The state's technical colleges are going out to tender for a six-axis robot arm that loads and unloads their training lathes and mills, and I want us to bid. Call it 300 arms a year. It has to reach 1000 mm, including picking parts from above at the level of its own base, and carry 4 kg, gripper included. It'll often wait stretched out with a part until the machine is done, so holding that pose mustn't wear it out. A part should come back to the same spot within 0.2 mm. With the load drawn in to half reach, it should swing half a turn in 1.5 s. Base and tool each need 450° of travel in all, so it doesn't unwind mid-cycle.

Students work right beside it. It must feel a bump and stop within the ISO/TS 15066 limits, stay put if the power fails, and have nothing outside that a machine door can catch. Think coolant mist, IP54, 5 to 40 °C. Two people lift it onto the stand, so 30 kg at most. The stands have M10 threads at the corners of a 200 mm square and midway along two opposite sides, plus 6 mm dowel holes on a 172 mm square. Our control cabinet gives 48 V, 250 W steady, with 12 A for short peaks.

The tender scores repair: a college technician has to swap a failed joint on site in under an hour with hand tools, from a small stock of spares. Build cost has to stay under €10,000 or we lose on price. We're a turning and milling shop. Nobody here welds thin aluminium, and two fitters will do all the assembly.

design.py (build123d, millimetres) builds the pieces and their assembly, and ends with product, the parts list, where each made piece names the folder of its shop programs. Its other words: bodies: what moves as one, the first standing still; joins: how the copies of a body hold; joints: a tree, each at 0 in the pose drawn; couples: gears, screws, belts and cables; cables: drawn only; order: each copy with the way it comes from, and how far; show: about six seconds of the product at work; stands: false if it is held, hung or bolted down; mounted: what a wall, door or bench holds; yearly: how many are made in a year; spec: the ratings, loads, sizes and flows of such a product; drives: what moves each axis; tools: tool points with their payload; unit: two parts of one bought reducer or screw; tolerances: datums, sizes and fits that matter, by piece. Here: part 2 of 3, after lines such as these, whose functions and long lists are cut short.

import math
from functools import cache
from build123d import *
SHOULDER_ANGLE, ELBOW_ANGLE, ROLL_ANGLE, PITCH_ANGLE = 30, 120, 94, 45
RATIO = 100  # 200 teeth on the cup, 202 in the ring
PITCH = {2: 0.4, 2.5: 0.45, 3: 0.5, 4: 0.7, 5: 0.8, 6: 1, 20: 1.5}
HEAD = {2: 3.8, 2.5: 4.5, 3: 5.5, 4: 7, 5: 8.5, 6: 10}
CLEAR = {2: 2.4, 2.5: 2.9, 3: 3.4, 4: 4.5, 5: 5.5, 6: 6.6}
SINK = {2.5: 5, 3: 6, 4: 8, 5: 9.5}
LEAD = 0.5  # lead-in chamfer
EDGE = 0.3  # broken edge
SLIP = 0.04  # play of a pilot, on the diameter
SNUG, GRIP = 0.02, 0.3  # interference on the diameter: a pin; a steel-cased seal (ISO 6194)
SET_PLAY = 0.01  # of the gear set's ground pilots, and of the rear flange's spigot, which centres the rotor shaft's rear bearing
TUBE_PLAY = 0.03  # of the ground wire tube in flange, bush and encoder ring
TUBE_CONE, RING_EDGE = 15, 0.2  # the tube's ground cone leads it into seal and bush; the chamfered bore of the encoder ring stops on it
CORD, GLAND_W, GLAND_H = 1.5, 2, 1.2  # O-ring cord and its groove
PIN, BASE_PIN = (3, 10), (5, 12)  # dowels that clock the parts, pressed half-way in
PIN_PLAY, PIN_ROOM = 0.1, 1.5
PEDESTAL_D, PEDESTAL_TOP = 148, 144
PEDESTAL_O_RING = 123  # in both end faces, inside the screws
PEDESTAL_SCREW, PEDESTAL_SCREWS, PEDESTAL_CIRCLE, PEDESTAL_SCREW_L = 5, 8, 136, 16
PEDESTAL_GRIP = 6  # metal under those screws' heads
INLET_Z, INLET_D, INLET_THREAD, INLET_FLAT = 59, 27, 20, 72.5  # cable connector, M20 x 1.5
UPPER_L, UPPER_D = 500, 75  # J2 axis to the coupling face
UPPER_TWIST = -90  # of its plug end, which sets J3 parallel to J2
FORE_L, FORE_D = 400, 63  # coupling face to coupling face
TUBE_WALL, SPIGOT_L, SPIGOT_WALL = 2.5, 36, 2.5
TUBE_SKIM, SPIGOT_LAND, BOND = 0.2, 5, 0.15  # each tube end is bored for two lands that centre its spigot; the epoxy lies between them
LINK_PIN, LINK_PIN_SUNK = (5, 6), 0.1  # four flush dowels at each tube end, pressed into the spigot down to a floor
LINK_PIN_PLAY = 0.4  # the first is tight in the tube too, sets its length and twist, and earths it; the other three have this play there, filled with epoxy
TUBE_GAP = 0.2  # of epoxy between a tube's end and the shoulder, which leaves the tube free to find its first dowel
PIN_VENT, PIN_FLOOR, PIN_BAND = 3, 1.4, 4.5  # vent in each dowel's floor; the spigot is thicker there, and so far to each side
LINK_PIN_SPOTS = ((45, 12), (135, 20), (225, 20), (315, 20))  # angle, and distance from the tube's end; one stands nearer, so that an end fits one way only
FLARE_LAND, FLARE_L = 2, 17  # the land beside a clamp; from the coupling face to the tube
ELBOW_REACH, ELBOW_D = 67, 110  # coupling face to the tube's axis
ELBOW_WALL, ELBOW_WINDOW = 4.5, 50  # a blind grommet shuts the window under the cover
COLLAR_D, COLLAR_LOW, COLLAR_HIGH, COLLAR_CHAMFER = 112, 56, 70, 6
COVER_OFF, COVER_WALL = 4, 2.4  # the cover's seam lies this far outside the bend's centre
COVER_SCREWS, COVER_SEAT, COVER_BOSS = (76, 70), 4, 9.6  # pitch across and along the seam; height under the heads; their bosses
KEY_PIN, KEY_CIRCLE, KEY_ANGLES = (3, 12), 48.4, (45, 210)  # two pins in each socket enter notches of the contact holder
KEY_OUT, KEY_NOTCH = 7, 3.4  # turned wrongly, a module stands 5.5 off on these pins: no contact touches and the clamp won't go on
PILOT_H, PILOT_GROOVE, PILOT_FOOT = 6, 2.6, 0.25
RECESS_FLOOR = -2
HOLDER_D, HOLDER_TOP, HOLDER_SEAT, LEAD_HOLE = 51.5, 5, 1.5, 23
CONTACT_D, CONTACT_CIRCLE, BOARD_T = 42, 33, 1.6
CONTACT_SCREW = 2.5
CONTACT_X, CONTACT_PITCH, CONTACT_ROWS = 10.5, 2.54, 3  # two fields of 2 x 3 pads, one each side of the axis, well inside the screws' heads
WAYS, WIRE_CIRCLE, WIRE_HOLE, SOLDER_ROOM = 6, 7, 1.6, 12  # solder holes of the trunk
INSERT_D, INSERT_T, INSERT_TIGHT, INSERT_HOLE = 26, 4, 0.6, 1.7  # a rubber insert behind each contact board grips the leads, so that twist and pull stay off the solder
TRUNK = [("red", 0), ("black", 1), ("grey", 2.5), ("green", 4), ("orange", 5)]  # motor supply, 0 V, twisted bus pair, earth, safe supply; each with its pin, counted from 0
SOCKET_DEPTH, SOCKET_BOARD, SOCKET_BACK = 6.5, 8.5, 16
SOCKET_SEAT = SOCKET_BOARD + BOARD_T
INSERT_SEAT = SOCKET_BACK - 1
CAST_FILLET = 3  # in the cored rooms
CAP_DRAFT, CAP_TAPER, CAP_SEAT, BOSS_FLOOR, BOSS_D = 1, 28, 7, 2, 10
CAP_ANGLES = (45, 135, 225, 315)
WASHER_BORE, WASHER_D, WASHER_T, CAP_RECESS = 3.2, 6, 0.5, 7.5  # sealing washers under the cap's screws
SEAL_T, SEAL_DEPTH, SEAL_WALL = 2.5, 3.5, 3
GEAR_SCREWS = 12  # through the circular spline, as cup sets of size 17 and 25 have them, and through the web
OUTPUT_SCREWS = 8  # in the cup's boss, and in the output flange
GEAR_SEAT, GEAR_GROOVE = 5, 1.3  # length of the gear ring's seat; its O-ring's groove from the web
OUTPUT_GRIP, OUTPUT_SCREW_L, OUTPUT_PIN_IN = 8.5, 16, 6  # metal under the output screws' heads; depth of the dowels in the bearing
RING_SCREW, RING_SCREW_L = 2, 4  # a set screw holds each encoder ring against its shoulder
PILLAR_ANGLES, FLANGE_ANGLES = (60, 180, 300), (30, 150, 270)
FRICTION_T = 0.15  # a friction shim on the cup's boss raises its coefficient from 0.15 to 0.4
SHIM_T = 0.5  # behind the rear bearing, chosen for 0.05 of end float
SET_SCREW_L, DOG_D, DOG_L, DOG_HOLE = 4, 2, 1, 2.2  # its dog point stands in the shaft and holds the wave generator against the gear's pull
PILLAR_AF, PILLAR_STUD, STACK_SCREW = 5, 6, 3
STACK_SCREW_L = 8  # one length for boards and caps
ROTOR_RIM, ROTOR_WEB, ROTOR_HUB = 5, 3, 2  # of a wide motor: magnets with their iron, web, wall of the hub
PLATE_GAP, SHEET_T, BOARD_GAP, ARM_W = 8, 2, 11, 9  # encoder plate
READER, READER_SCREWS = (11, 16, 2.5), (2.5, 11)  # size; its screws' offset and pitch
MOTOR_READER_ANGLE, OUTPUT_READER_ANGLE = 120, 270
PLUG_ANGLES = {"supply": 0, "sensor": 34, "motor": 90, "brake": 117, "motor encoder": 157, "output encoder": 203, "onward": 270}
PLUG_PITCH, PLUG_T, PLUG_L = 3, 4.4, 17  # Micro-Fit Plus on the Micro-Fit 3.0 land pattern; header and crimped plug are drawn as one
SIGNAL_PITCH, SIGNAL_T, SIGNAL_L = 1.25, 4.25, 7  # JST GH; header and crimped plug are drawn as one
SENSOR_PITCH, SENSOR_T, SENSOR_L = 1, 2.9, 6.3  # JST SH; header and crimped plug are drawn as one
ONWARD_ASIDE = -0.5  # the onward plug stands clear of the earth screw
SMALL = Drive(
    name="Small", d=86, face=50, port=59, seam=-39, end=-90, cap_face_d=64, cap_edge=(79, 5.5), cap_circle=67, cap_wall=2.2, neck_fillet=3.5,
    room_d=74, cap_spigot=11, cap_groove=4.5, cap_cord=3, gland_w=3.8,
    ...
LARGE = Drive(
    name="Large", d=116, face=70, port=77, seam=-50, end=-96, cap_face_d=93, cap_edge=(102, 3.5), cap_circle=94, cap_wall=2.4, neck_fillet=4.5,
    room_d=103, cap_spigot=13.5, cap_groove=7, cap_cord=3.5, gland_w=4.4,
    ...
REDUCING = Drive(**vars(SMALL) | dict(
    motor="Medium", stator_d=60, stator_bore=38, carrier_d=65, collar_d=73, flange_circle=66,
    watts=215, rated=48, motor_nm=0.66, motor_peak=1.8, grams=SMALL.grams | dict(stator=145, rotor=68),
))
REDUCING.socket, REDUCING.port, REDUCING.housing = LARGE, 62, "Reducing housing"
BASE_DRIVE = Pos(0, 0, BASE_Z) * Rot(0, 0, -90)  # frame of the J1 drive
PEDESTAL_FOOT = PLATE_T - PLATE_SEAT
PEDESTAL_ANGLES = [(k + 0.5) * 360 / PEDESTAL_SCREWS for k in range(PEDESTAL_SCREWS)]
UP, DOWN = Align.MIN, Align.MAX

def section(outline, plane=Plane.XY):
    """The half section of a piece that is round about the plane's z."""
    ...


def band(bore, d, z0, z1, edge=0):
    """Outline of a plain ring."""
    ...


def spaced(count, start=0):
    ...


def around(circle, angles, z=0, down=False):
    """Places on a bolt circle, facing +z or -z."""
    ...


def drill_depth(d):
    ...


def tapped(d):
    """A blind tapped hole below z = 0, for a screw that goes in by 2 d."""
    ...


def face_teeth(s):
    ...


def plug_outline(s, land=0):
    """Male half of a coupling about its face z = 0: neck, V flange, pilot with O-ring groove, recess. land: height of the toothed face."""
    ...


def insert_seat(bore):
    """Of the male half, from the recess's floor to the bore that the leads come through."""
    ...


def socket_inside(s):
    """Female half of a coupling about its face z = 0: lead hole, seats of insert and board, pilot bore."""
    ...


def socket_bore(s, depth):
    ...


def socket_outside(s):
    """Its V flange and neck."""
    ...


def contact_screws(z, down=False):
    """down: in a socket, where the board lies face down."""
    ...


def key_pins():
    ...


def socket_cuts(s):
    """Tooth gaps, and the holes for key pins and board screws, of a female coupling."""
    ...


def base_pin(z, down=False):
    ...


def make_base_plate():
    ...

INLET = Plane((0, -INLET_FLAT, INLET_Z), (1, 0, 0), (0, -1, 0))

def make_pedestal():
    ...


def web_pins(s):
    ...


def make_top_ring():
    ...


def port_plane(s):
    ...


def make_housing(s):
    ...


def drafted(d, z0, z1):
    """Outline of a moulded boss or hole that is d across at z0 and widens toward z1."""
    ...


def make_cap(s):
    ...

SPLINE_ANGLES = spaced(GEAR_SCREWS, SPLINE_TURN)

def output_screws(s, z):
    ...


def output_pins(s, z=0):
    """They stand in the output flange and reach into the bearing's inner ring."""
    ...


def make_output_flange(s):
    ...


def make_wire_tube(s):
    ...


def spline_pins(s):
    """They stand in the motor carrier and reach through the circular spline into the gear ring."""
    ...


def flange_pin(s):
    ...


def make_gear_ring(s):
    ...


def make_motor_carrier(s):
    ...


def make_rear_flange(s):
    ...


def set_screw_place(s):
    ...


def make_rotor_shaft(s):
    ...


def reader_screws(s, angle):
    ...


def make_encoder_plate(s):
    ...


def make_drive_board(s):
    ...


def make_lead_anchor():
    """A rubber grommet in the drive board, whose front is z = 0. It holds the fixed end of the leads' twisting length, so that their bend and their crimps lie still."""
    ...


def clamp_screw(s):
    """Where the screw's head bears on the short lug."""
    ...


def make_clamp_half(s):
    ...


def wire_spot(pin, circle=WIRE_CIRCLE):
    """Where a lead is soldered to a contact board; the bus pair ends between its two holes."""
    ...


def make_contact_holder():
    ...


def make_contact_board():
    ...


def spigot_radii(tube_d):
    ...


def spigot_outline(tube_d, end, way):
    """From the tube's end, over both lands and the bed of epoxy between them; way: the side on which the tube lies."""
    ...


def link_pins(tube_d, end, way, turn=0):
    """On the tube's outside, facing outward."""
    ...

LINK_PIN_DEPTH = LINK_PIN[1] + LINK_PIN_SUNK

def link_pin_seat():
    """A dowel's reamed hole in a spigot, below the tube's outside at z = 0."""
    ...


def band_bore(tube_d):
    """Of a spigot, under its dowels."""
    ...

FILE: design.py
def flare_outline(s, tube_d, way, floor):
    """From a coupling's neck over the flare to the end of the spigot, and back inside it past the dowels to its floor."""
    bore, thick, rows = spigot_radii(tube_d)[1], band_bore(tube_d) / 2, [FLARE_L + z for _, z in LINK_PIN_SPOTS]
    near, far = way * (min(rows) - PIN_BAND), way * (max(rows) + PIN_BAND)
    return [(s.r - 1, way * s.neck_l, EDGE), (s.r - 1, way * (s.neck_l + FLARE_LAND), EDGE), (tube_d / 2 + 1, way * FLARE_L), *spigot_outline(tube_d, way * FLARE_L, way),
            (bore, way * (FLARE_L + SPIGOT_L), LEAD), (bore, far), (thick, far, EDGE), (thick, near, EDGE), (bore, near), (bore, floor + way), (thick, floor + way), (thick, floor)]


PLUG_BACK = RECESS_FLOOR - drill_depth(CONTACT_SCREW) - 2


def plug_end_outline(s, tube_d, land=0):
    return [*flare_outline(s, tube_d, -1, PLUG_BACK)[::-1], (s.neck_d / 2, -s.neck_l), *plug_outline(s, land),
            *insert_seat(LEAD_HOLE), (LEAD_HOLE / 2, PLUG_BACK, EDGE)]


@cache
def make_plug_end(s, tube_d, twist=0):
    """twist: of its wide tooth against the tube."""
    with BuildPart() as end:
        revolve(section(plug_end_outline(s, tube_d)), Axis.Z)
        with Locations(*link_pins(tube_d, -FLARE_L, -1, -twist)):
            add(link_pin_seat(), mode=Mode.SUBTRACT)
        add(face_teeth(s))
        with Locations(*contact_screws(RECESS_FLOOR)):
            add(tapped(CONTACT_SCREW), mode=Mode.SUBTRACT)
    return end.part


def socket_end_outline():
    return [*socket_inside(SMALL), *socket_outside(SMALL), *flare_outline(SMALL, FORE_D, 1, SOCKET_BACK), (LEAD_HOLE / 2, SOCKET_BACK, EDGE)]


@cache
def make_socket_end():
    with BuildPart() as end:
        revolve(section(socket_end_outline()), Axis.Z)
        add(socket_cuts(SMALL), mode=Mode.SUBTRACT)
        with Locations(*link_pins(FORE_D, FLARE_L, 1)):
            add(link_pin_seat(), mode=Mode.SUBTRACT)
    return end.part


UPPER_TUBE_L, FORE_TUBE_L = UPPER_L - COLLAR_HIGH - FLARE_L, FORE_L - 2 * FLARE_L


def tube_outline(d, length):
    """length: from shoulder to shoulder."""
    bore, deep, end = d / 2 - TUBE_WALL, SPIGOT_L + 1, length - TUBE_GAP
    seat = bore + TUBE_SKIM
    return [(seat, TUBE_GAP, LEAD), (d / 2, TUBE_GAP), (d / 2, end), (seat, end, LEAD), (seat, length - deep), (bore, length - deep), (bore, deep), (seat, deep)]


def tube_pins(d, length):
    return [*link_pins(d, 0, 1), *link_pins(d, length, -1)]


def tube_holes(d, length):
    """Place and diameter: the first at each end is reamed, the others are drilled."""
    return [(place, LINK_PIN[0] + (LINK_PIN_PLAY if k % len(LINK_PIN_SPOTS) else -SNUG)) for k, place in enumerate(tube_pins(d, length))]


@cache
def make_tube(d, length):
    with BuildPart() as tube:
        revolve(section(tube_outline(d, length)), Axis.Z)
        for place, size in tube_holes(d, length):
            with Locations(place):
                add(make_ring(0, size, -LINK_PIN_DEPTH, 0), mode=Mode.SUBTRACT)
    return tube.part


# The elbow stands about the centre of its bend: the tube leaves along +z, the coupling faces -y.
ELBOW_PORT = Plane((0, -ELBOW_REACH, 0), (0, 0, 1), (0, 1, 0))
MITRE = Plane((0, 0, 0), (1, 0, 0), (0, 1, 1))
SEAM = Plane((0, 0, 0), (1, 0, 0), (0, 1, -1)).offset(COVER_OFF)


def mitred(port_leg, tube_leg, rounding=0):
    """Two round legs that meet in the mitre, each given by its outline up to the bend."""
    with BuildPart() as first:
        revolve(section([*port_leg, (port_leg[-1][0], ELBOW_REACH + ELBOW_D), (0, ELBOW_REACH + ELBOW_D)], ELBOW_PORT), Axis.Y)
        if rounding:
            fillet(first.faces().sort_by(Axis.Y)[0].edges(), rounding)
        split(bisect_by=MITRE, keep=Keep.BOTTOM)
    with BuildPart() as both:
        revolve(section([*tube_leg, (tube_leg[-1][0], -ELBOW_D), (0, -ELBOW_D)], Plane.XY.rotated((0, 0, -90))), Axis.Z)
        if rounding:
            fillet(both.faces().sort_by(Axis.Z)[-1].edges(), rounding)
        split(bisect_by=MITRE, keep=Keep.TOP)
        add(first.part)
    return both.part


def collar_outline():
    return [*spigot_outline(UPPER_D, COLLAR_HIGH, 1)[::-1], (COLLAR_D / 2, COLLAR_HIGH, COLLAR_CHAMFER), (COLLAR_D / 2, COLLAR_LOW), (ELBOW_D / 2, COLLAR_LOW)]


ELBOW_BORE = band_bore(UPPER_D) - 1


@cache
def elbow_room():
    """The cored inside of the elbow."""
    r, under = ELBOW_D / 2 - ELBOW_WALL, COLLAR_HIGH - 8
    with BuildPart() as room:
        add(mitred([(0, SOCKET_BACK), (r, SOCKET_BACK)], [(0, under), (r, under)], CAST_FILLET))
        split(bisect_by=SEAM.offset(-ELBOW_WALL - 1), keep=Keep.BOTTOM)
        fillet(room.faces().filter_by(SEAM).sort_by(SortBy.AREA)[-1].edges(), CAST_FILLET - 1)
        revolve(section(band(0, ELBOW_BORE, under - 1, COLLAR_HIGH + SPIGOT_L)), Axis.Z)
        revolve(section(band(0, ELBOW_WINDOW, -ELBOW_WALL - 2, 0), SEAM), Axis(SEAM.location))
    return room.part


def cover_screws(z=0):
    return [Pos(x * COVER_SCREWS[0] / 2, y * COVER_SCREWS[1] / 2, z) for x in (-1, 1) for y in (-1, 1)]


@cache
def make_elbow():
    with BuildPart() as elbow:
        add(mitred([(0, 0), *socket_outside(LARGE), (ELBOW_D / 2, LARGE.neck_l)], [(0, COLLAR_HIGH + SPIGOT_L), *collar_outline()]))
        split(bisect_by=SEAM, keep=Keep.BOTTOM)
        add(elbow_room(), mode=Mode.SUBTRACT)
        revolve(section(socket_bore(LARGE, SOCKET_BACK), ELBOW_PORT), Axis.Y, mode=Mode.SUBTRACT)
        with Locations(ELBOW_PORT):
            add(socket_cuts(LARGE), mode=Mode.SUBTRACT)
        with Locations(*link_pins(UPPER_D, COLLAR_HIGH, 1)):
            add(link_pin_seat(), mode=Mode.SUBTRACT)
        with Locations(SEAM), Locations(*cover_screws()):
            add(tapped(STACK_SCREW), mode=Mode.SUBTRACT)
    return elbow.part


def bend(r):
    """The outside of the bend beyond the seam: a quarter ball between two round legs, standing on the seam."""
    with BuildPart() as body:
        with BuildSketch() as half:
            Circle(r)
            split(bisect_by=Plane.XZ, keep=Keep.BOTTOM)
        extrude(amount=ELBOW_D)
        revolve(half.sketch, Axis((0, 0, 0), (-1, 0, 0)), 90)
        extrude(half.sketch.rotate(Axis.X, -90), amount=ELBOW_D, dir=(0, -1, 0))
        split(bisect_by=SEAM, keep=Keep.TOP)
    return SEAM.to_local_coords(body.part)


@cache
def cover_body():
    with BuildPart() as body:
        add(bend(ELBOW_D / 2))
        for place in cover_screws():
            revolve(section(drafted(SINK[STACK_SCREW], COVER_SEAT, ELBOW_D / 2), Plane(place)), Axis(place), mode=Mode.SUBTRACT)
            revolve(section(drafted(CLEAR[STACK_SCREW], 0, COVER_SEAT), Plane(place)), Axis(place), mode=Mode.SUBTRACT)
    return body.part


@cache
def cover_room():
    with BuildPart() as room:
        add(bend(ELBOW_D / 2 - COVER_WALL))
        for place in cover_screws():
            revolve(section(drafted(COVER_BOSS, 0, ELBOW_D / 2), Plane(place)), Axis(place), mode=Mode.SUBTRACT)
    return room.part


@cache
def make_elbow_cover():
    with BuildPart() as cover:
        add(cover_body())
        add(cover_room(), mode=Mode.SUBTRACT)
    return cover.part



@cache
def make_screw(d, length):
    """ISO 4762."""
    with BuildPart() as screw:
        revolve(section([(0, -length), (d / 2, -length, 0.12 * d), (d / 2, 0), (HEAD[d] / 2, 0), (HEAD[d] / 2, d, 0.1 * d), (0, d)]), Axis.Z)
        with BuildSketch(Plane.XY.offset(d)):
            RegularPolygon(0.4 * d, 6, major_radius=False)
        extrude(amount=-0.55 * d, mode=Mode.SUBTRACT)
    return screw.part


@cache
def make_set_screw():
    """ISO 4028."""
    tip = -SET_SCREW_L - DOG_L
    with BuildPart() as screw:
        revolve(section([(0, tip), (DOG_D / 2, tip), (DOG_D / 2, -SET_SCREW_L), (1.5, -SET_SCREW_L), (1.5, 0), (0, 0)]), Axis.Z)
        with BuildSketch():
            RegularPolygon(0.75, 6, major_radius=False)
        extrude(amount=-1.5, mode=Mode.SUBTRACT)
    return screw.part


@cache
def make_ring_screw():
    """ISO 4026."""
    with BuildPart() as screw:
        revolve(section(band(0, RING_SCREW, -RING_SCREW_L, 0, EDGE)), Axis.Z)
        with BuildSketch():
            RegularPolygon(0.45, 6, major_radius=False)
        extrude(amount=-1.5, mode=Mode.SUBTRACT)
    return screw.part


@cache
def make_pillar(length):
    """Hexagon spacer, M3 stud below z = 0 and M3 thread in its top."""
    with BuildPart() as pillar:
        with BuildSketch():
            RegularPolygon(PILLAR_AF / 2, 6, major_radius=False, rotation=30)
        extrude(amount=length)
        revolve(section(band(0, STACK_SCREW, -PILLAR_STUD, 0)), Axis.Z)
        revolve(section(band(0, STACK_SCREW, length - min(length - 1, 8), length)), Axis.Z, mode=Mode.SUBTRACT)
    return pillar.part


@cache
def make_ring(bore, d, z0, z1, edge=0):
    with BuildPart() as ring:
        revolve(section(band(bore, d, z0, z1, edge)), Axis.Z)
    return ring.part


def make_pin(d, length):
    """ISO 2338."""
    return make_ring(0, d, 0, length, 0.1 * d)


def make_ball_inner(s):
    return make_ring(s.shaft_d, s.bearing_split, 0, s.bearing_w, EDGE)


def make_ball_outer(s):
    return make_ring(s.bearing_split + 0.4, s.bearing_d, 0, s.bearing_w, EDGE)


@cache
def make_o_ring(bore, cord=CORD):
    with BuildPart() as ring:
        Torus((bore + cord) / 2, cord / 2)
    return ring.part


def raceway(s, play):
    """The row of crossed rollers, drawn as a V on the inner ring."""
    r, middle, half = s.roller_split / 2 + play, s.web_front + s.roller_w / 2, s.roller_w / 4
    return [(r, s.web_front), (r, middle - half), (r + half, middle), (r, middle + half), (r, s.roller_front)]


@cache
def make_roller_outer(s):
    with BuildPart() as ring:
        revolve(section([*raceway(s, 0.05), (s.roller_d / 2, s.roller_front, LEAD), (s.roller_d / 2, s.web_front, LEAD)]), Axis.Z)
        with Locations(*around(s.roller_circle, spaced(GEAR_SCREWS), s.roller_front)):
            CounterBoreHole(CLEAR[s.screw] / 2, SINK[s.screw] / 2, s.roller_front - s.roller_seat)
    return ring.part


def cup_screws(s, z=0):
    return around(s.cup_circle, spaced(OUTPUT_SCREWS), z)


@cache
def make_friction_shim(s):
    with BuildPart() as shim:
        revolve(section(band(s.roller_bore, s.boss_d - 0.2, 0, FRICTION_T)), Axis.Z)
        with Locations(*cup_screws(s)):
            Hole(CLEAR[s.cup_screw] / 2)
    return shim.part


@cache
def make_roller_inner(s):
    """It takes the cup's boss on its inner circle and the output flange on its outer one."""
    hub, bore, boss, floor, depth = s.hub_d / 2, s.roller_bore / 2, s.boss_d / 2, s.boss_front + FRICTION_T, OUTPUT_SCREW_L - OUTPUT_GRIP + 2
    with BuildPart() as ring:
        revolve(section([*raceway(s, 0), (hub, s.roller_front, LEAD), (hub, s.cup_seat), (bore, s.cup_seat), (bore, floor), (boss, floor), (boss, s.web_front, EDGE)]), Axis.Z)
        with Locations(*cup_screws(s)):
            Hole(CLEAR[s.cup_screw] / 2)
        with Locations(*output_screws(s, s.roller_front)):
            add(make_ring(0, s.output_screw, -depth, 0), mode=Mode.SUBTRACT)
        with Locations(*output_pins(s, s.roller_front)):
            add(make_ring(0, s.output_pin[0] + PIN_PLAY, -OUTPUT_PIN_IN - PIN_ROOM, 0), mode=Mode.SUBTRACT)
    return ring.part


@cache
def make_circular_spline(s):
    with BuildPart() as ring:
        revolve(section(band(s.cup_d + 1, s.spline_d - SET_PLAY, s.spline_rear, s.spline_front, EDGE)), Axis.Z)
        with Locations(*around(s.spline_circle, SPLINE_ANGLES)):
            Hole(CLEAR[s.screw] / 2)
        with Locations(*spline_pins(s)):
            Hole((s.spline_pin[0] + PIN_PLAY) / 2)
    return ring.part


@cache
def make_flexspline(s):
    """A thin diaphragm, 8 wide in size 17 and 11 in size 25, joins boss and wall."""
    r, bore, boss = s.cup_d / 2, s.roller_bore / 2, (s.boss_d - SET_PLAY) / 2
    with BuildPart() as cup:
        revolve(section([(bore, s.boss_back), (boss, s.boss_back), (boss, s.web_front - 1.5), (r - 0.4, s.web_front - 1.5, 0.8), (r - 0.4, s.spline_rear), (r + 0.45, s.spline_rear),
                         (r + 0.45, s.spline_front), (r, s.spline_front + 1), (r, s.web_front - 1, 1), (boss, s.web_front - 1), (boss, s.boss_front, EDGE), (bore, s.boss_front)]), Axis.Z)
        with Locations(*cup_screws(s)):
            Hole(s.cup_screw / 2)
    return cup.part


def flatted_bore(s, play=SLIP):
    with BuildSketch() as bore:
        Circle((s.journal_d + play) / 2)
        Rectangle(s.flats + SLIP, s.d, mode=Mode.INTERSECT)
    return bore.sketch


@cache
def make_wave_generator(s):
    """Its hub is bored for the shaft and the tube seal. The oval cam and its bearing are drawn round."""
    r, hub, race = s.cup_d / 2 - 0.45, s.flats / 2 + SET_SCREW_L + 0.5, s.cup_d / 2 - 2
    with BuildPart() as cam:
        revolve(section([(0, s.spline_rear), (r, s.spline_rear, EDGE), (r, s.spline_front, EDGE), (race, s.spline_front), (race, s.spline_front - 1), (race - 3, s.spline_front - 1),
                         (race - 3, s.spline_front), (hub, s.spline_front), (hub, s.hub_front, EDGE), (s.tube_seal[0] / 2, s.hub_front, LEAD),
                         (s.tube_seal[0] / 2, s.shaft_front), (0, s.shaft_front)]), Axis.Z)
        extrude(flatted_bore(s, SET_PLAY), amount=s.d, both=True, mode=Mode.SUBTRACT)
        with Locations(set_screw_place(s)):
            Cylinder(1.5, 2 * SET_SCREW_L + 1, mode=Mode.SUBTRACT)
    return cam.part


@cache
def make_stator(s):
    """Eighteen slots; the end windings stand out of the stack."""
    low = s.stack_front - s.stack_l
    with BuildPart() as stator:
        revolve(section(band(s.stator_bore, s.stator_d, low, s.stack_front)), Axis.Z)
        with Locations(*around(s.stator_bore, spaced(18), low)):
            Box(2, 1.5, s.stack_l, align=(Align.CENTER, Align.CENTER, UP), mode=Mode.SUBTRACT)
        revolve(section(band(s.stator_bore + 3, s.stator_d - 3, s.wall_rear - 0.5 - s.stator_l, s.wall_rear - 0.5, 1.2)), Axis.Z)
    return stator.part


@cache
def make_rotor(s):
    """Sixteen magnets on a steel ring, with an air gap of 0.4."""
    low = s.stack_front - s.stack_l
    with BuildPart() as rotor:
        revolve(section(band(s.rotor_seat, s.stator_bore - 0.8, low, s.stack_front, EDGE)), Axis.Z)
        if s.wide_motor:
            revolve(section(band(s.rotor_seat + 2 * ROTOR_HUB, s.stator_bore - 0.8 - 2 * ROTOR_RIM, low, s.stack_front - ROTOR_WEB)), Axis.Z, mode=Mode.SUBTRACT)
        with Locations(*around(s.stator_bore - 0.8, spaced(16), low)):
            Box(3, 0.8, s.stack_l, align=(Align.CENTER, Align.CENTER, UP), mode=Mode.SUBTRACT)
    return rotor.part


BRAKE_SINK, DISC_T, DISC_BACK = 3.2, 2.5, 2


@cache
def make_brake(s):
    bore, room, low = s.shaft_d / 2 + 2.5, s.brake_circle / 2 - 3.5, s.brake_rear + DISC_BACK
    with BuildPart() as brake:
        revolve(section([(bore, s.brake_rear), (s.brake_d / 2, s.brake_rear, EDGE), (s.brake_d / 2, s.flange_rear, EDGE), (bore, s.flange_rear),
                         (bore, low + DISC_T + 0.1), (room, low + DISC_T + 0.1), (room, low - 0.1), (bore, low - 0.1)]), Axis.Z)
        with Locations(*around(s.brake_circle, PILLAR_ANGLES, s.brake_rear, down=True)):
            CounterBoreHole(CLEAR[STACK_SCREW] / 2, SINK[STACK_SCREW] / 2, BRAKE_SINK)
    return brake.part


@cache
def make_brake_disc(s):
    low = s.brake_rear + DISC_BACK
    with BuildPart() as disc:
        revolve(section(band(0, s.brake_circle - 8, low, low + DISC_T)), Axis.Z)
        revolve(section(band(0, s.shaft_d + 4, low, low + 7)), Axis.Z)
        extrude(flatted_bore(s), amount=s.d, both=True, mode=Mode.SUBTRACT)
    return disc.part


@cache
def make_output_seal(s):
    """Rubber on a steel case, which is not drawn apart."""
    r, seat, lip, floor, top = s.r, (s.seal_d + GRIP) / 2, s.neck_d / 2, s.front - SEAL_DEPTH, s.front + SEAL_T
    with BuildPart() as seal:
        revolve(section([(seat - 1.5, floor), (seat, floor, LEAD), (seat, s.front), (r, s.front), (r, top, EDGE), (lip + 1.5, top), (lip - 0.2, s.front + 1),
                         (lip - 0.2, s.front + 0.4), (seat - 1.5, s.front + 1)]), Axis.Z)
    return seal.part


@cache
def make_lip_seal(shaft, d, width):
    """Its open side, at z = 0, faces the gear's grease."""
    r, lip, low = (d + GRIP) / 2, shaft / 2 - 0.15, -width
    with BuildPart() as seal:
        revolve(section([(lip + 1, low), (r, low, EDGE), (r, 0), (r - 1, 0), (r - 1, low + 1), (lip + 1.4, low + 1), (lip + 0.8, -0.4), (lip, -1)]), Axis.Z)
    return seal.part


@cache
def make_bush(s):
    """A slit clip bearing: its flange lies above z = 0, its barb snaps behind the sheet."""
    bore, r, catch, tip = s.tube_outside / 2, s.tube_outside / 2 + 1, -SHEET_T - 0.1, -SHEET_T - 1.5
    with BuildPart() as bush:
        revolve(section([(bore, tip, EDGE), (r - EDGE, tip), (r + EDGE, catch), (r, catch), (r, 0), (r + 1.5, 0), (r + 1.5, 1), (bore, 1, LEAD)]), Axis.Z)
        Box(s.tube_outside, 2.5, 4 * SHEET_T, align=(UP, Align.CENTER, Align.CENTER), mode=Mode.SUBTRACT)
    return bush.part


@cache
def make_blind_grommet():
    r, under = ELBOW_WINDOW / 2, -ELBOW_WALL - 1
    with BuildPart() as grommet:
        revolve(section([(0, 0), (r - 3, 0), (r - 3, under - 2), (r - 0.5, under - 2), (r + 1.2, under), (r + 0.5, under), (r + 0.5, 0), (r + 3, 0), (r + 3, 1.5, LEAD), (0, 1.5)]), Axis.Z)
    return grommet.part


def make_shim(s):
    return make_ring(s.lip_d, s.bearing_d - 0.2, 0, SHIM_T)


def ring_seat(s, which):
    """Bore of an encoder ring, its play, from and to."""
    return {"motor": (s.flats, SLIP, s.shaft_rear, s.shaft_step), "output": (s.tube_d, TUBE_PLAY, s.tube_rear, s.ring_seat)}[which]


def ring_screw(s, which):
    bore, play, low, high = ring_seat(s, which)
    return Pos((bore - play) / 2 + RING_SCREW_L, 0, (low + high) / 2) * Rot(0, 90, 0)

@cache
def make_encoder_ring(s, which):
    bore, _, low, high = ring_seat(s, which)
    with BuildPart() as ring:
        revolve(section(band(bore, s.ring_d, low, high, RING_EDGE)), Axis.Z)
        with Locations(ring_screw(s, which) * Pos(0, 0, -RING_SCREW_L - 1)):
            Cylinder(RING_SCREW / 2, s.ring_d / 2, align=(Align.CENTER, Align.CENTER, UP), mode=Mode.SUBTRACT)
    return ring.part


@cache
def make_lead_insert():
    with BuildPart() as insert:
        revolve(section(band(0, INSERT_D + INSERT_TIGHT, 0, INSERT_T, LEAD)), Axis.Z)
        with Locations(*(wire_spot(pin) for _, pin in TRUNK)):
            Hole(INSERT_HOLE / 2)
    return insert.part


@cache
def make_reader():
    with BuildPart() as reader:
        with BuildSketch():
            RectangleRounded(*READER[:2], 1.5)
            with Locations((READER_SCREWS[0], 0)), GridLocations(0, READER_SCREWS[1], 1, 2):
                Circle(CLEAR[2] / 2 - 0.1, mode=Mode.SUBTRACT)
        extrude(amount=READER[2])
    return reader.part


@cache
def make_plug(ways, pitch, thick, length):
    """A header with its latched plug, standing on z = 0; the latch faces +x."""
    width = (ways + 1) * pitch
    with BuildPart() as plug:
        Box(thick, width, 0.6 * length, align=(Align.CENTER, Align.CENTER, UP))
        Box(thick - 0.8, width - 1, length, align=(Align.CENTER, Align.CENTER, UP))
        with Locations((thick / 2, 0, 0.4 * length)):
            Box(2, 1.4 * pitch, 0.5 * length, align=(Align.CENTER, Align.CENTER, UP))
    return plug.part


@cache
def make_spring_contacts():
    """Stands on the socket's board; its six pins are drawn pressed in by 0.8 of their 1.4 stroke."""
    with BuildPart() as block:
        with Locations((CONTACT_X, 0)):
            Box(3 * CONTACT_PITCH + 1, 2 * CONTACT_ROWS, 2.8, align=(Align.CENTER, Align.CENTER, UP))
            with GridLocations(CONTACT_PITCH, CONTACT_ROWS, 3, 2):
                Cylinder(0.55, SOCKET_BOARD - HOLDER_SEAT - BOARD_T, align=(Align.CENTER, Align.CENTER, UP))
    return block.part


INLET_OUT, INLET_IN = 11, 9


@cache
def make_inlet():
    with BuildPart() as inlet:
        revolve(section([(0, -INLET_IN), (INLET_THREAD / 2, -INLET_IN, LEAD), (INLET_THREAD / 2, 0), (INLET_D / 2, 0), (INLET_D / 2, 4, 0.8), (9, 4), (9, INLET_OUT, LEAD),
                         (7, INLET_OUT), (7, 3), (0, 3)]), Axis.Z)
        with Locations(*around(8, spaced(WAYS), 3)):
            Cylinder(0.75, 6, align=(Align.CENTER, Align.CENTER, UP))
    return inlet.part


# The chain. Each drive has a frame for its housing and one for its output; a coupling's frame has its wide tooth on +x.

def beyond(coupling, s):
    """The frame of the drive whose port sits on this coupling."""
    return coupling * port_plane(s).location.inverse()


def coupling_of(s, output):
    return output * Pos(0, 0, s.face)


J1 = BASE_DRIVE
J1_OUT = J1 * Rot(0, 0, 180)
J2 = beyond(coupling_of(LARGE, J1_OUT), LARGE)
J2_OUT = J2 * Rot(0, 0, 180 + SHOULDER_ANGLE)
ELBOW = coupling_of(LARGE, J2_OUT) * ELBOW_PORT.location.inverse()
UPPER_END = ELBOW * Pos(0, 0, UPPER_L) * Rot(0, 0, UPPER_TWIST)
J3 = beyond(UPPER_END, REDUCING)
J3_OUT = J3 * Rot(0, 0, 180 - ELBOW_ANGLE)
J4 = beyond(coupling_of(SMALL, J3_OUT), SMALL)
J4_OUT = J4 * Rot(0, 0, -ROLL_ANGLE)
FOREARM = coupling_of(SMALL, J4_OUT)
FORE_END = FOREARM * Pos(0, 0, FORE_L)
J5 = beyond(FORE_END, SMALL)
J5_OUT = J5 * Rot(0, 0, 180 + PITCH_ANGLE)
J6 = beyond(coupling_of(SMALL, J5_OUT), SMALL)
J6_OUT = J6

# Name, size, housing's frame, output's frame, the link that carries it, the link that it turns, angle as drawn
DRIVES = [
    ("J1", LARGE, J1, J1_OUT, "base", "shoulder", 0),
    ("J2", LARGE, J2, J2_OUT, "shoulder", "upper arm", SHOULDER_ANGLE),
    ("J3", REDUCING, J3, J3_OUT, "upper arm", "elbow", -ELBOW_ANGLE),
    ("J4", SMALL, J4, J4_OUT, "elbow", "forearm", -ROLL_ANGLE),
    ("J5", SMALL, J5, J5_OUT, "forearm", "wrist", PITCH_ANGLE),
    ("J6", SMALL, J6, J6_OUT, "wrist", "tool flange", 0),
]
# Male module, female module, size, frame, link, angle of the clamp's lugs
COUPLINGS = [
    ("J1", "J2", LARGE, coupling_of(LARGE, J1_OUT), "shoulder", 75),
    ("J2", "upper link", LARGE, coupling_of(LARGE, J2_OUT), "upper arm", 150),
    ("upper link", "J3", LARGE, UPPER_END, "upper arm", 90),
    ("J3", "J4", SMALL, coupling_of(SMALL, J3_OUT), "elbow", 85),
    ("J4", "forearm link", SMALL, FOREARM, "forearm", 105),
    ("forearm link", "J5", SMALL, FORE_END, "forearm", 105),
    ("J5", "J6", SMALL, coupling_of(SMALL, J5_OUT), "wrist", 80),
]
FLIP = Rot(180, 0, 0)
PLACES, BODIES, COPIES = {}, {"base": []}, {}


def fit(module, body, name, frame, places=(Location(),), role=None):
    """Records copies of a piece: where they stand, what they move with, and what they are to their module."""
    for place in places:
        PLACES.setdefault(name, []).append(frame * place)
        label = f"{name}-{len(PLACES[name])}"
        BODIES.setdefault(body, []).append(label)
        COPIES.setdefault((module, role or name.removeprefix("Small ").removeprefix("Medium ").removeprefix("Large ").lower()), []).append(label)


def plug_place(s, which):
    """Plugs stand on the board's motor side; the onward one lies on its back, facing the wire tube."""
    turn = Rot(0, 0, PLUG_ANGLES[which])
    if which == "onward":
        return turn * Pos(s.onward_r + 1, ONWARD_ASIDE, s.board_front - BOARD_T - PLUG_T / 2) * FLIP * Rot(0, -90, 0)
    return turn * Pos(s.plug_r, 0, s.board_front)


def anchor_place(s):
    return Rot(0, 0, PLUG_ANGLES["onward"]) * Pos(0, 0, s.board_front)


def fit_plug_side(module, body, s, frame):
    fit(module, body, f"{s.name} coupling O-ring", frame, [Pos(0, 0, PILOT_GROOVE + GLAND_W / 2)])
    fit(module, body, "Lead insert", frame, [Pos(0, 0, RECESS_FLOOR - INSERT_T)])
    fit(module, body, "Contact holder", frame)
    fit(module, body, "Contact board", frame, [Pos(0, 0, HOLDER_SEAT)])
    fit(module, body, "Holder screw", frame, contact_screws(HOLDER_SEAT + BOARD_T))


def fit_socket_side(module, body, frame):
    fit(module, body, "Contact board", frame, [Pos(0, 0, SOCKET_SEAT) * FLIP], "socket board")
    fit(module, body, "Spring contacts", frame, around(0, (0, 180), SOCKET_BOARD, down=True))
    fit(module, body, "Lead insert", frame, [Pos(0, 0, INSERT_SEAT) * FLIP], "socket insert")
    fit(module, body, "Key pin", frame, [place * Pos(0, 0, KEY_OUT - KEY_PIN[1]) for place in key_pins()])
    fit(module, body, "Socket screw", frame, contact_screws(SOCKET_BOARD, down=True))


def fit_drive(joint, s, frame, output, link, moved):
    size, rotor = s.name, f"{joint} rotor"
    for name, body in (("motor carrier", link), ("stator", link), ("rear flange", link), ("rotor", rotor)):
        fit(joint, body, f"{s.motor} {name}", frame)
    for name in ("circular spline", "gear ring", "roller outer ring", "output seal", "brake"):
        fit(joint, link, f"{size} {name}", frame)
    for name in ("rotor shaft", "wave generator", "brake disc", "motor ring"):
        fit(joint, rotor, f"{size} {name}", frame)
    for name in ("flexspline", "roller inner ring", "wire tube"):
        fit(joint, moved, f"{size} {name}", output)
    fit(joint, moved, f"{size} output ring", frame)
    for which, body in (("motor", rotor), ("output", moved)):
        fit(joint, body, "Ring screw", frame, [ring_screw(s, which)], f"{which} ring screw")
    bearings = [Pos(0, 0, s.wall_rear), Pos(0, 0, s.flange_front - s.bearing_w)]
    fit(joint, link, f"{size} ball outer ring", frame, bearings)
    fit(joint, rotor, f"{size} ball inner ring", frame, bearings)
    sunk = Pos(0, 0, -PIN[1] / 2)
    fit(joint, link, "Dowel", frame, [flange_pin(s) * sunk])
    fit(joint, link, f"{size} web dowel", frame, [place * sunk for place in web_pins(s)])
    fit(joint, link, f"{size} spline dowel", frame, [place * sunk for place in spline_pins(s)])
    fit(joint, moved, f"{size} output dowel", output, output_pins(s, s.pin_tip))
    fit(joint, moved, f"{size} friction shim", output, [Pos(0, 0, s.boss_front)])
    fit(joint, moved, f"{size} cup screw", output, cup_screws(s, s.cup_seat))
    fit(joint, link, f"{size} spline O-ring", frame, [Pos(0, 0, s.spline_rear + s.spline_w / 2)])
    fit(joint, link, f"{size} gear O-ring", frame, [Pos(0, 0, s.web_rear - GEAR_GROOVE - GLAND_W / 2)])
    fit(joint, link, f"{size} shim", frame, [Pos(0, 0, s.shim_rear)])
    fit(joint, link, f"{size} shaft seal", frame, [Pos(0, 0, s.spline_rear - 1)])
    fit(joint, rotor, f"{size} tube seal", frame, [Pos(0, 0, s.shaft_front + s.tube_seal[1])])
    fit(joint, rotor, "Set screw", frame, [set_screw_place(s)])
    fit(joint, link, f"{size} gear screw", frame, around(s.spline_circle, SPLINE_ANGLES, s.spline_seat), "spline screw")
    fit(joint, link, f"{size} gear screw", frame, around(s.roller_circle, spaced(GEAR_SCREWS), s.roller_seat), "roller screw")
    fit(joint, link, f"{size} flange screw", frame, around(s.flange_circle, FLANGE_ANGLES, s.flange_rear, down=True))
    fit(joint, link, f"{size} brake screw", frame, around(s.brake_circle, PILLAR_ANGLES, s.brake_rear + BRAKE_SINK, down=True))
    fit(joint, link, f"{size} plate pillar", frame, around(s.stack_circle, PILLAR_ANGLES, s.flange_rear, down=True))
    fit(joint, link, f"{size} encoder plate", frame, [Pos(0, 0, s.plate_rear)])
    fit(joint, link, f"{size} bush", frame, [Pos(0, 0, s.plate_rear) * FLIP])
    for which, angle, z, turn in (("motor", MOTOR_READER_ANGLE, s.plate_front, Location()), ("output", OUTPUT_READER_ANGLE, s.plate_rear, FLIP)):
        fit(joint, link, "Encoder reader", frame, [Rot(0, 0, angle) * Pos(s.reader_r, 0, z) * turn], f"{which} reader")
        fit(joint, link, "Reader screw", frame, [p * Pos(0, 0, z) * turn * Pos(0, 0, READER[2]) for p in reader_screws(s, angle)], f"{which} reader screw")
    fit(joint, link, "Board pillar", frame, around(s.stack_circle, PILLAR_ANGLES, s.plate_rear, down=True))
    fit(joint, link, f"{size} drive board", frame, [Pos(0, 0, s.board_front) * FLIP])
    fit(joint, link, "Board screw", frame, around(s.stack_circle, PILLAR_ANGLES, s.board_front - BOARD_T, down=True))
    for which, name in (("supply", "Supply plug"), ("onward", "Supply plug"), ("motor", "Motor plug"), ("brake", "Brake plug"), ("sensor", "Sensor plug"),
                        ("motor encoder", "Encoder plug"), ("output encoder", "Encoder plug")):
        fit(joint, link, name, frame, [plug_place(s, which)], "onward plug" if which == "onward" else "plug")
    fit(joint, moved, f"{size} output flange", coupling_of(s, output))
    fit(joint, moved, f"{size} output screw", output, output_screws(s, s.output_seat))
    fit(joint, link, "Lead anchor", frame, [anchor_place(s)])
    fit_plug_side(joint, moved, s, coupling_of(s, output))
    if joint == "J1":
        fit(joint, link, "Top ring", frame, role="housing")
        return
    fit(joint, link, s.housing, frame, role="housing")
    fit(joint, link, f"{size} cap pillar", frame, around(s.cap_circle, CAP_ANGLES, s.flange_rear, down=True))
    fit(joint, link, f"{size} cap O-ring", frame, [Pos(0, 0, s.gland_z)])
    fit(joint, link, f"{size} cap", frame)
    fit(joint, link, "Sealing washer", frame, around(s.cap_circle, CAP_ANGLES, s.end + CAP_SEAT, down=True))
    fit(joint, link, "Cap screw", frame, around(s.cap_circle, CAP_ANGLES, s.end + CAP_SEAT - WASHER_T, down=True))
    fit_socket_side(joint, link, frame * port_plane(s).location)


for name in ("Base plate", "Pedestal"):
    fit("base", "base", name, Location())
fit("base", "base", "Pedestal screw", Location(), around(PEDESTAL_CIRCLE, PEDESTAL_ANGLES, PEDESTAL_FOOT - PEDESTAL_GRIP, down=True), "foot screw")
fit("base", "base", "Pedestal screw", Location(), around(PEDESTAL_CIRCLE, PEDESTAL_ANGLES, PEDESTAL_TOP + PEDESTAL_GRIP), "ring screw")
fit("base", "base", "Base dowel", Location(), [base_pin(z - BASE_PIN[1] / 2) for z in (PEDESTAL_FOOT, PEDESTAL_TOP)])
fit("base", "base", "Pedestal O-ring", Location(), [Pos(0, 0, z) for z in (PEDESTAL_FOOT + GLAND_H / 2, PEDESTAL_TOP - GLAND_H / 2)], "o-ring")
fit("base", "base", "Inlet", INLET.location)
for row in DRIVES:
    fit_drive(*row[:6])
fit("upper link", "upper arm", "Elbow", ELBOW)
fit("upper link", "upper arm", "Blind grommet", ELBOW * SEAM.location)
fit("upper link", "upper arm", "Elbow cover", ELBOW * SEAM.location)
fit("upper link", "upper arm", "Cover screw", ELBOW * SEAM.location, cover_screws(COVER_SEAT))
fit("upper link", "upper arm", "Upper tube", ELBOW * Pos(0, 0, COLLAR_HIGH), role="tube")
fit("upper link", "upper arm", "Upper plug end", UPPER_END, role="plug end")
SUNK_PIN = Pos(0, 0, -LINK_PIN_DEPTH)
fit("upper link", "upper arm", "Link pin", ELBOW * Pos(0, 0, COLLAR_HIGH), [place * SUNK_PIN for place in tube_pins(UPPER_D, UPPER_TUBE_L)])
fit_socket_side("upper link", "upper arm", ELBOW * ELBOW_PORT.location)
fit_plug_side("upper link", "upper arm", LARGE, UPPER_END)
fit("forearm link", "forearm", "Forearm socket end", FOREARM, role="socket end")
fit("forearm link", "forearm", "Forearm tube", FOREARM * Pos(0, 0, FLARE_L), role="tube")
fit("forearm link", "forearm", "Forearm plug end", FORE_END, role="plug end")
fit("forearm link", "forearm", "Link pin", FOREARM * Pos(0, 0, FLARE_L), [place * SUNK_PIN for place in tube_pins(FORE_D, FORE_TUBE_L)])
fit_socket_side("forearm link", "forearm", FOREARM)
fit_plug_side("forearm link", "forearm", SMALL, FORE_END)
for male, female, s, frame, link, angle in COUPLINGS:
    halves = [Rot(0, 0, angle + side) * Rot(0, 180 * (male == "J3"), 0) for side in (0, 180)]  # at J3 turned over, so that a key reaches both screws
    fit(male, link, f"{s.name} clamp half", frame, halves)
    fit(male, link, f"{s.name} clamp screw", frame, [half * clamp_screw(s) for half in halves])


def placed(name, piece):
    return [Part(piece.wrapped.Moved(place.wrapped)) for place in PLACES[name]]


def coupling_o_ring(s):
    return round(s.pilot_d - 2 * CORD)


def gear_o_ring(s):
    return round(s.gear_ring_d - 2 * CORD)


def cap_o_ring(s):
    return math.floor(s.gland_d)


def plate_pillar(s):
    return s.flange_rear - s.plate_front


def cap_pillar(s):
    return s.flange_rear - s.cap_boss


if __name__ == "__main__":
    assembly = Compound(children=[
        *placed("Base plate", make_base_plate()),  # Base plate
        *placed("Pedestal", make_pedestal()),  # Pedestal
        *placed("Top ring", make_top_ring()),  # Top ring
        *placed("Inlet", make_inlet()),  # Inlet
        *placed("Pedestal screw", make_screw(PEDESTAL_SCREW, PEDESTAL_SCREW_L)),  # Pedestal screw
        *placed("Pedestal O-ring", make_o_ring(PEDESTAL_O_RING)),  # Pedestal O-ring
        *placed("Blind grommet", make_blind_grommet()),  # Blind grommet
        *placed("Elbow", make_elbow()),  # Elbow
        *placed("Elbow cover", make_elbow_cover()),  # Elbow cover
        *placed("Cover screw", make_screw(STACK_SCREW, 10)),  # Cover screw
        *placed("Upper tube", make_tube(UPPER_D, UPPER_TUBE_L)),  # Upper tube
        *placed("Upper plug end", make_plug_end(LARGE, UPPER_D, UPPER_TWIST)),  # Upper plug end
        *placed("Forearm socket end", make_socket_end()),  # Forearm socket end
        *placed("Forearm tube", make_tube(FORE_D, FORE_TUBE_L)),  # Forearm tube
        *placed("Forearm plug end", make_plug_end(SMALL, FORE_D)),  # Forearm plug end
        *placed("Large housing", make_housing(LARGE)),  # Large housing
        *placed("Large cap", make_cap(LARGE)),  # Large cap
        *placed("Large clamp half", make_clamp_half(LARGE)),  # Large clamp half
        *placed("Large output flange", make_output_flange(LARGE)),  # Large output flange
        *placed("Large wire tube", make_wire_tube(LARGE)),  # Large wire tube
        *placed("Large gear ring", make_gear_ring(LARGE)),  # Large gear ring
        *placed("Large motor carrier", make_motor_carrier(LARGE)),  # Large motor carrier
        *placed("Large rear flange", make_rear_flange(LARGE)),  # Large rear flange
        *placed("Large rotor shaft", make_rotor_shaft(LARGE)),  # Large rotor shaft
        *placed("Large encoder plate", make_encoder_plate(LARGE)),  # Large encoder plate
        *placed("Large drive board", make_drive_board(LARGE)),  # Large drive board
        *placed("Large stator", make_stator(LARGE)),  # Large stator
        *placed("Large rotor", make_rotor(LARGE)),  # Large rotor
        *placed("Large wave generator", make_wave_generator(LARGE)),  # Large wave generator
        *placed("Large flexspline", make_flexspline(LARGE)),  # Large flexspline
        *placed("Large circular spline", make_circular_spline(LARGE)),  # Large circular spline
        *placed("Large roller outer ring", make_roller_outer(LARGE)),  # Large roller outer ring
        *placed("Large roller inner ring", make_roller_inner(LARGE)),  # Large roller inner ring
        *placed("Large ball outer ring", make_ball_outer(LARGE)),  # Large ball outer ring
        *placed("Large ball inner ring", make_ball_inner(LARGE)),  # Large ball inner ring
        *placed("Large brake", make_brake(LARGE)),  # Large brake
        *placed("Large brake disc", make_brake_disc(LARGE)),  # Large brake disc
        *placed("Large motor ring", make_encoder_ring(LARGE, "motor")),  # Large motor ring
        *placed("Large output ring", make_encoder_ring(LARGE, "output")),  # Large output ring
        *placed("Large bush", make_bush(LARGE)),  # Large bush
        *placed("Large output seal", make_output_seal(LARGE)),  # Large output seal
        *placed("Large shaft seal", make_lip_seal(LARGE.shaft_d, *LARGE.shaft_seal)),  # Large shaft seal
        *placed("Large tube seal", make_lip_seal(LARGE.tube_outside, *LARGE.tube_seal)),  # Large tube seal
        *placed("Large shim", make_shim(LARGE)),  # Large shim
        *placed("Large web dowel", make_pin(*LARGE.web_pin)),  # Large web dowel
        *placed("Large output dowel", make_pin(*LARGE.output_pin)),  # Large output dowel
        *placed("Large friction shim", make_friction_shim(LARGE)),  # Large friction shim
        *placed("Large cup screw", make_screw(LARGE.cup_screw, LARGE.cup_screw_l)),  # Large cup screw
        *placed("Large spline O-ring", make_o_ring(LARGE.spline_d)),  # Large spline O-ring
        *placed("Large gear O-ring", make_o_ring(gear_o_ring(LARGE))),  # Large gear O-ring
        *placed("Large coupling O-ring", make_o_ring(coupling_o_ring(LARGE))),  # Large coupling O-ring
        *placed("Large cap O-ring", make_o_ring(cap_o_ring(LARGE), LARGE.cap_cord)),  # Large cap O-ring
        *placed("Large plate pillar", make_pillar(plate_pillar(LARGE))),  # Large plate pillar
        *placed("Large cap pillar", make_pillar(cap_pillar(LARGE))),  # Large cap pillar
        *placed("Large gear screw", make_screw(LARGE.screw, LARGE.screw_l)),  # Large gear screw
        *placed("Large output screw", make_screw(LARGE.output_screw, OUTPUT_SCREW_L)),  # Large output screw
        *placed("Large flange screw", make_screw(STACK_SCREW, LARGE.flange_t + 5)),  # Large flange screw
        *placed("Large brake screw", make_screw(STACK_SCREW, LARGE.brake_screw_l)),  # Large brake screw
        *placed("Large clamp screw", make_screw(LARGE.clamp_screw, LARGE.clamp_screw_l)),  # Large clamp screw
        *placed("Small housing", make_housing(SMALL)),  # Small housing
        *placed("Reducing housing", make_housing(REDUCING)),  # Reducing housing
        *placed("Medium motor carrier", make_motor_carrier(REDUCING)),  # Medium motor carrier
        *placed("Medium rear flange", make_rear_flange(REDUCING)),  # Medium rear flange
        *placed("Medium stator", make_stator(REDUCING)),  # Medium stator
        *placed("Medium rotor", make_rotor(REDUCING)),  # Medium rotor
        *placed("Small cap", make_cap(SMALL)),  # Small cap
        *placed("Small clamp half", make_clamp_half(SMALL)),  # Small clamp half
        *placed("Small output flange", make_output_flange(SMALL)),  # Small output flange
        *placed("Small wire tube", make_wire_tube(SMALL)),  # Small wire tube
        *placed("Small gear ring", make_gear_ring(SMALL)),  # Small gear ring
        *placed("Small motor carrier", make_motor_carrier(SMALL)),  # Small motor carrier
        *placed("Small rear flange", make_rear_flange(SMALL)),  # Small rear flange
        *placed("Small rotor shaft", make_rotor_shaft(SMALL)),  # Small rotor shaft
        *placed("Small encoder plate", make_encoder_plate(SMALL)),  # Small encoder plate
        *placed("Small drive board", make_drive_board(SMALL)),  # Small drive board
        *placed("Small stator", make_stator(SMALL)),  # Small stator
        *placed("Small rotor", make_rotor(SMALL)),  # Small rotor
        *placed("Small wave generator", make_wave_generator(SMALL)),  # Small wave generator
        *placed("Small flexspline", make_flexspline(SMALL)),  # Small flexspline
        *placed("Small circular spline", make_circular_spline(SMALL)),  # Small circular spline
        *placed("Small roller outer ring", make_roller_outer(SMALL)),  # Small roller outer ring
        *placed("Small roller inner ring", make_roller_inner(SMALL)),  # Small roller inner ring
        *placed("Small ball outer ring", make_ball_outer(SMALL)),  # Small ball outer ring
        *placed("Small ball inner ring", make_ball_inner(SMALL)),  # Small ball inner ring
        *placed("Small brake", make_brake(SMALL)),  # Small brake
        *placed("Small brake disc", make_brake_disc(SMALL)),  # Small brake disc
        *placed("Small motor ring", make_encoder_ring(SMALL, "motor")),  # Small motor ring
        *placed("Small output ring", make_encoder_ring(SMALL, "output")),  # Small output ring
        *placed("Small bush", make_bush(SMALL)),  # Small bush
        *placed("Small output seal", make_output_seal(SMALL)),  # Small output seal
        *placed("Small shaft seal", make_lip_seal(SMALL.shaft_d, *SMALL.shaft_seal)),  # Small shaft seal
        *placed("Small tube seal", make_lip_seal(SMALL.tube_outside, *SMALL.tube_seal)),  # Small tube seal
        *placed("Small shim", make_shim(SMALL)),  # Small shim
        *placed("Small web dowel", make_pin(*SMALL.web_pin)),  # Small web dowel
        *placed("Small output dowel", make_pin(*SMALL.output_pin)),  # Small output dowel
        *placed("Small friction shim", make_friction_shim(SMALL)),  # Small friction shim
        *placed("Small cup screw", make_screw(SMALL.cup_screw, SMALL.cup_screw_l)),  # Small cup screw
        *placed("Small spline O-ring", make_o_ring(SMALL.spline_d)),  # Small spline O-ring
        *placed("Small gear O-ring", make_o_ring(gear_o_ring(SMALL))),  # Small gear O-ring
        *placed("Small coupling O-ring", make_o_ring(coupling_o_ring(SMALL))),  # Small coupling O-ring
        *placed("Small cap O-ring", make_o_ring(cap_o_ring(SMALL), SMALL.cap_cord)),  # Small cap O-ring
        *placed("Small plate pillar", make_pillar(plate_pillar(SMALL))),  # Small plate pillar
        *placed("Small cap pillar", make_pillar(cap_pillar(SMALL))),  # Small cap pillar
        *placed("Small gear screw", make_screw(SMALL.screw, SMALL.screw_l)),  # Small gear screw
        *placed("Small output screw", make_screw(SMALL.output_screw, OUTPUT_SCREW_L)),  # Small output screw
        *placed("Small flange screw", make_screw(STACK_SCREW, SMALL.flange_t + 5)),  # Small flange screw
        *placed("Small brake screw", make_screw(STACK_SCREW, SMALL.brake_screw_l)),  # Small brake screw
        *placed("Small clamp screw", make_screw(SMALL.clamp_screw, SMALL.clamp_screw_l)),  # Small clamp screw
        *placed("Contact holder", make_contact_holder()),  # Contact holder
        *placed("Contact board", make_contact_board()),  # Contact board
        *placed("Spring contacts", make_spring_contacts()),  # Spring contacts
        *placed("Holder screw", make_screw(CONTACT_SCREW, 10)),  # Holder screw
        *placed("Socket screw", make_screw(CONTACT_SCREW, 6)),  # Socket screw
        *placed("Lead insert", make_lead_insert()),  # Lead insert
        *placed("Lead anchor", make_lead_anchor()),  # Lead anchor
        *placed("Key pin", make_pin(*KEY_PIN)),  # Key pin
        *placed("Link pin", make_pin(*LINK_PIN)),  # Link pin
        *placed("Ring screw", make_ring_screw()),  # Ring screw
        *placed("Base dowel", make_pin(*BASE_PIN)),  # Base dowel
        *placed("Dowel", make_pin(*PIN)),  # Dowel
        *placed("Large spline dowel", make_pin(*LARGE.spline_pin)),  # Large spline dowel
        *placed("Small spline dowel", make_pin(*SMALL.spline_pin)),  # Small spline dowel
        *placed("Set screw", make_set_screw()),  # Set screw
        *placed("Encoder reader", make_reader()),  # Encoder reader
        *placed("Reader screw", make_screw(2, 5)),  # Reader screw
        *placed("Board pillar", make_pillar(BOARD_GAP)),  # Board pillar
        *placed("Board screw", make_screw(STACK_SCREW, STACK_SCREW_L)),  # Board screw
        *placed("Sealing washer", make_ring(WASHER_BORE, WASHER_D, 0, WASHER_T)),  # Sealing washer
        *placed("Cap screw", make_screw(STACK_SCREW, STACK_SCREW_L)),  # Cap screw
        *placed("Supply plug", make_plug(WAYS, PLUG_PITCH, PLUG_T, PLUG_L)),  # Supply plug
        *placed("Motor plug", make_plug(3, PLUG_PITCH, PLUG_T, PLUG_L)),  # Motor plug
        *placed("Brake plug", make_plug(2, SIGNAL_PITCH, SIGNAL_T, SIGNAL_L)),  # Brake plug
        *placed("Sensor plug", make_plug(2, SENSOR_PITCH, SENSOR_T, SENSOR_L)),  # Sensor plug
        *placed("Encoder plug", make_plug(6, SIGNAL_PITCH, SIGNAL_T, SIGNAL_L)),  # Encoder plug
    ])


# Pieces

ALUMINIUM, BRIGHT, TEAL, GREY = "aluminium 6061-T6", "aluminium", "#3fc4ad paint", "#b9babc plastic"


def made(name, material, finish):
    return {name: {"folder": name.lower().replace(" ", "_"), "material": material, "finish": finish}}


def bought(name, what, material, grams, finish=None, **more):
    return {name: {"bought": what, "material": material, "finish": finish or material, "grams": grams, **more}}


def cap_screw(name, d, length):
    return {name: {"bought": f"ISO4762 M{d}x{length}", "finish": "blackened steel"}}


def dowel(name, d, length):
    return {name: {"bought": f"ISO2338 {d}x{length}"}}


def thread(d, place, length, male=False):
    """From a place down its -z."""
    return {"male": male, "d": d, "pitch": PITCH[d], "from": place.position, "to": (place * Pos(0, 0, -length)).position}


def pillar(name, length):
    threads = [thread(STACK_SCREW, Location(), PILLAR_STUD, male=True), thread(STACK_SCREW, Pos(0, 0, length), min(length - 1, 8))]
    return bought(name, f"hexagon spacer M3 x {length:g}, male-female, 5 across flats", "steel", round(0.16 * length, 1), "zinc steel", threads=threads)


def motor_pieces(s):
    motor = f"frameless servo motor {s.stator_d} x {s.stack_l}, 48 V {s.watts} W, {s.motor_nm} Nm rated, {s.motor_peak} Nm peak, {s.motor_kt} Nm/A, NTC in the winding"
    return {
        **made(f"{s.motor} motor carrier", ALUMINIUM, BRIGHT),
        **made(f"{s.motor} rear flange", ALUMINIUM, BRIGHT),
        **bought(f"{s.motor} stator", motor, "steel", s.grams["stator"], "copper"),
        **bought(f"{s.motor} rotor", motor, "steel", s.grams["rotor"]),
    }

def drive_pieces(s):
    n, g = s.name, s.grams
    gear = (f"strain wave reducer, hollow cup set {s.gear}, {RATIO}:1, high-torque type, {s.gear_mean} Nm mean load, {s.gear_peak} Nm repeated peak, "
            f"boss {s.boss_d}, boss and hub bored to order")  # its teeth are left off
    roller = f"crossed roller bearing {s.roller_bore} x {s.roller_d} x {s.roller_w}, sealed, output bearing for a {s.gear} cup, with two bolt circles in its inner ring"
    brake = f"spring-applied holding brake {s.brake_d} x {s.brake_l}, {s.brake_nm} Nm, over-excited: 48 V 20 W to open, 3 W to stay open, closing in 20 ms when switched on the DC side"
    cup_threads = [thread(s.cup_screw, p, s.boss_t) for p in cup_screws(s, s.boss_front)]
    inner_threads = [thread(s.output_screw, p, OUTPUT_SCREW_L - OUTPUT_GRIP + 2) for p in output_screws(s, s.roller_front)]
    ring_threads = {which: [thread(RING_SCREW, ring_screw(s, which), RING_SCREW_L)] for which in ("motor", "output")}
    return {
        **made(f"{n} housing", "aluminium A356", BRIGHT),
        **made(f"{n} cap", "PP", GREY),
        **made(f"{n} clamp half", ALUMINIUM, TEAL),
        **made(f"{n} output flange", ALUMINIUM, BRIGHT),
        **made(f"{n} wire tube", "alloy steel 42CrMo4", "steel"),
        **made(f"{n} gear ring", ALUMINIUM, BRIGHT),
        **made(f"{n} rotor shaft", "alloy steel 42CrMo4", "steel"),
        **made(f"{n} encoder plate", "aluminium 5052-H32", BRIGHT),
        **made(f"{n} drive board", "FR4", "#1f6b35 plastic"),
        **bought(f"{n} wave generator", gear, "steel", g["wave"], threads=[thread(3, set_screw_place(s), SET_SCREW_L)]),
        **bought(f"{n} flexspline", gear, "steel", g["cup"], threads=cup_threads),
        **bought(f"{n} circular spline", gear, "steel", g["spline"], "blackened steel"),
        **bought(f"{n} roller outer ring", roller, "steel", g["outer"]),
        **bought(f"{n} roller inner ring", roller, "steel", g["inner"], threads=inner_threads),
        f"{n} ball outer ring": {"bought": f"BEARING {s.ball}"},
        f"{n} ball inner ring": {"bought": f"BEARING {s.ball}"},
        **bought(f"{n} brake", brake, "steel", g["brake"], "blackened steel"),
        **bought(f"{n} brake disc", brake, "steel", g["disc"]),
        **bought(f"{n} motor ring", f"absolute magnetic encoder ring {s.flats} x {s.ring_d}, set screw hub", "steel", g["ring"], "blackened steel", threads=ring_threads["motor"]),
        **bought(f"{n} output ring", f"absolute magnetic encoder ring {s.tube_d} x {s.ring_d}, set screw hub", "steel", g["ring"], "blackened steel", threads=ring_threads["output"]),
        **bought(f"{n} bush", f"slit polymer clip bearing {s.tube_outside} x {s.tube_outside + 2} for {SHEET_T} mm sheet", "acetal (POM)", 0.5, "#d8d2a8 plastic"),
        **bought(f"{n} output seal", f"flanged lip seal {s.neck_d} x {s.seal_d} x 6, NBR on a steel case", "rubber NBR", g["seal"], "black rubber"),
        **bought(f"{n} shaft seal", f"rotary shaft seal {s.shaft_d} x {s.shaft_seal[0]} x {s.shaft_seal[1]}, FKM", "rubber FKM", 2, "black rubber"),
        **bought(f"{n} tube seal", f"rotary shaft seal {s.tube_outside} x {s.tube_seal[0]} x {s.tube_seal[1]}, FKM", "rubber FKM", 1.5, "black rubber"),
        **bought(f"{n} shim", f"shim ring {s.lip_d} x {s.bearing_d - 0.2:g} x {SHIM_T}, from a set in steps of 0.05", "steel", 0.8),
        f"{n} coupling O-ring": {"bought": f"ORING {coupling_o_ring(s)}x{CORD}"},
        f"{n} spline O-ring": {"bought": f"ORING {s.spline_d}x{CORD}"},
        f"{n} gear O-ring": {"bought": f"ORING {gear_o_ring(s)}x{CORD}"},
        f"{n} cap O-ring": {"bought": f"ORING {cap_o_ring(s)}x{s.cap_cord}"},
        **pillar(f"{n} plate pillar", plate_pillar(s)),
        **pillar(f"{n} cap pillar", cap_pillar(s)),
        **dowel(f"{n} spline dowel", *s.spline_pin),
        **dowel(f"{n} web dowel", *s.web_pin),
        **dowel(f"{n} output dowel", *s.output_pin),
        **bought(f"{n} friction shim", f"friction shim for the boss of a {s.gear} cup, {FRICTION_T} steel foil with nickel-diamond coat", "steel", g["shim"], "nickel"),
        **cap_screw(f"{n} cup screw", s.cup_screw, s.cup_screw_l),
        **cap_screw(f"{n} gear screw", s.screw, s.screw_l),
        **cap_screw(f"{n} output screw", s.output_screw, OUTPUT_SCREW_L),
        **cap_screw(f"{n} flange screw", STACK_SCREW, s.flange_t + 5),
        **cap_screw(f"{n} brake screw", STACK_SCREW, s.brake_screw_l),
        **cap_screw(f"{n} clamp screw", s.clamp_screw, s.clamp_screw_l),
    }


PIECES = {
    **made("Base plate", ALUMINIUM, BRIGHT),
    **made("Pedestal", ALUMINIUM, BRIGHT),
    **made("Top ring", ALUMINIUM, BRIGHT),
    **made("Elbow", "aluminium A356", BRIGHT),
    **made("Reducing housing", "aluminium A356", BRIGHT),
    **made("Elbow cover", "PP", GREY),
    **made("Upper tube", ALUMINIUM, BRIGHT),
    **made("Upper plug end", ALUMINIUM, BRIGHT),
    **made("Forearm socket end", ALUMINIUM, BRIGHT),
    **made("Forearm tube", ALUMINIUM, BRIGHT),
    **made("Forearm plug end", ALUMINIUM, BRIGHT),
    **made("Contact holder", "acetal (POM)", "black plastic"),
    **made("Contact board", "FR4", "#3c6b1f plastic"),
    **made("Lead anchor", "rubber NBR", "black rubber"),
    **drive_pieces(LARGE),
    **drive_pieces(SMALL),
    **motor_pieces(LARGE),
    **motor_pieces(REDUCING),
    **motor_pieces(SMALL),
    **bought("Inlet", "sealed panel connector M20 x 1.5, 6 poles, 48 V 16 A, IP67", "brass", 35, "nickel", threads=[thread(INLET_THREAD, Location(), INLET_IN, male=True)]),
    **bought("Spring contacts", "spring contact connector, 2 x 3 pins, 2.54 pitch, 8 A a pin", "PA6", 0.6, "black plastic"),
    **bought("Encoder reader", "absolute magnetic encoder read head, multi-turn counter kept through power loss, SPI, 3.3 V 0.1 W", "PA6", 2, "black plastic"),
    **bought("Supply plug", "Micro-Fit Plus connector, 6 ways, keyed, 13 A", "PA6", 3.6, "black plastic"),
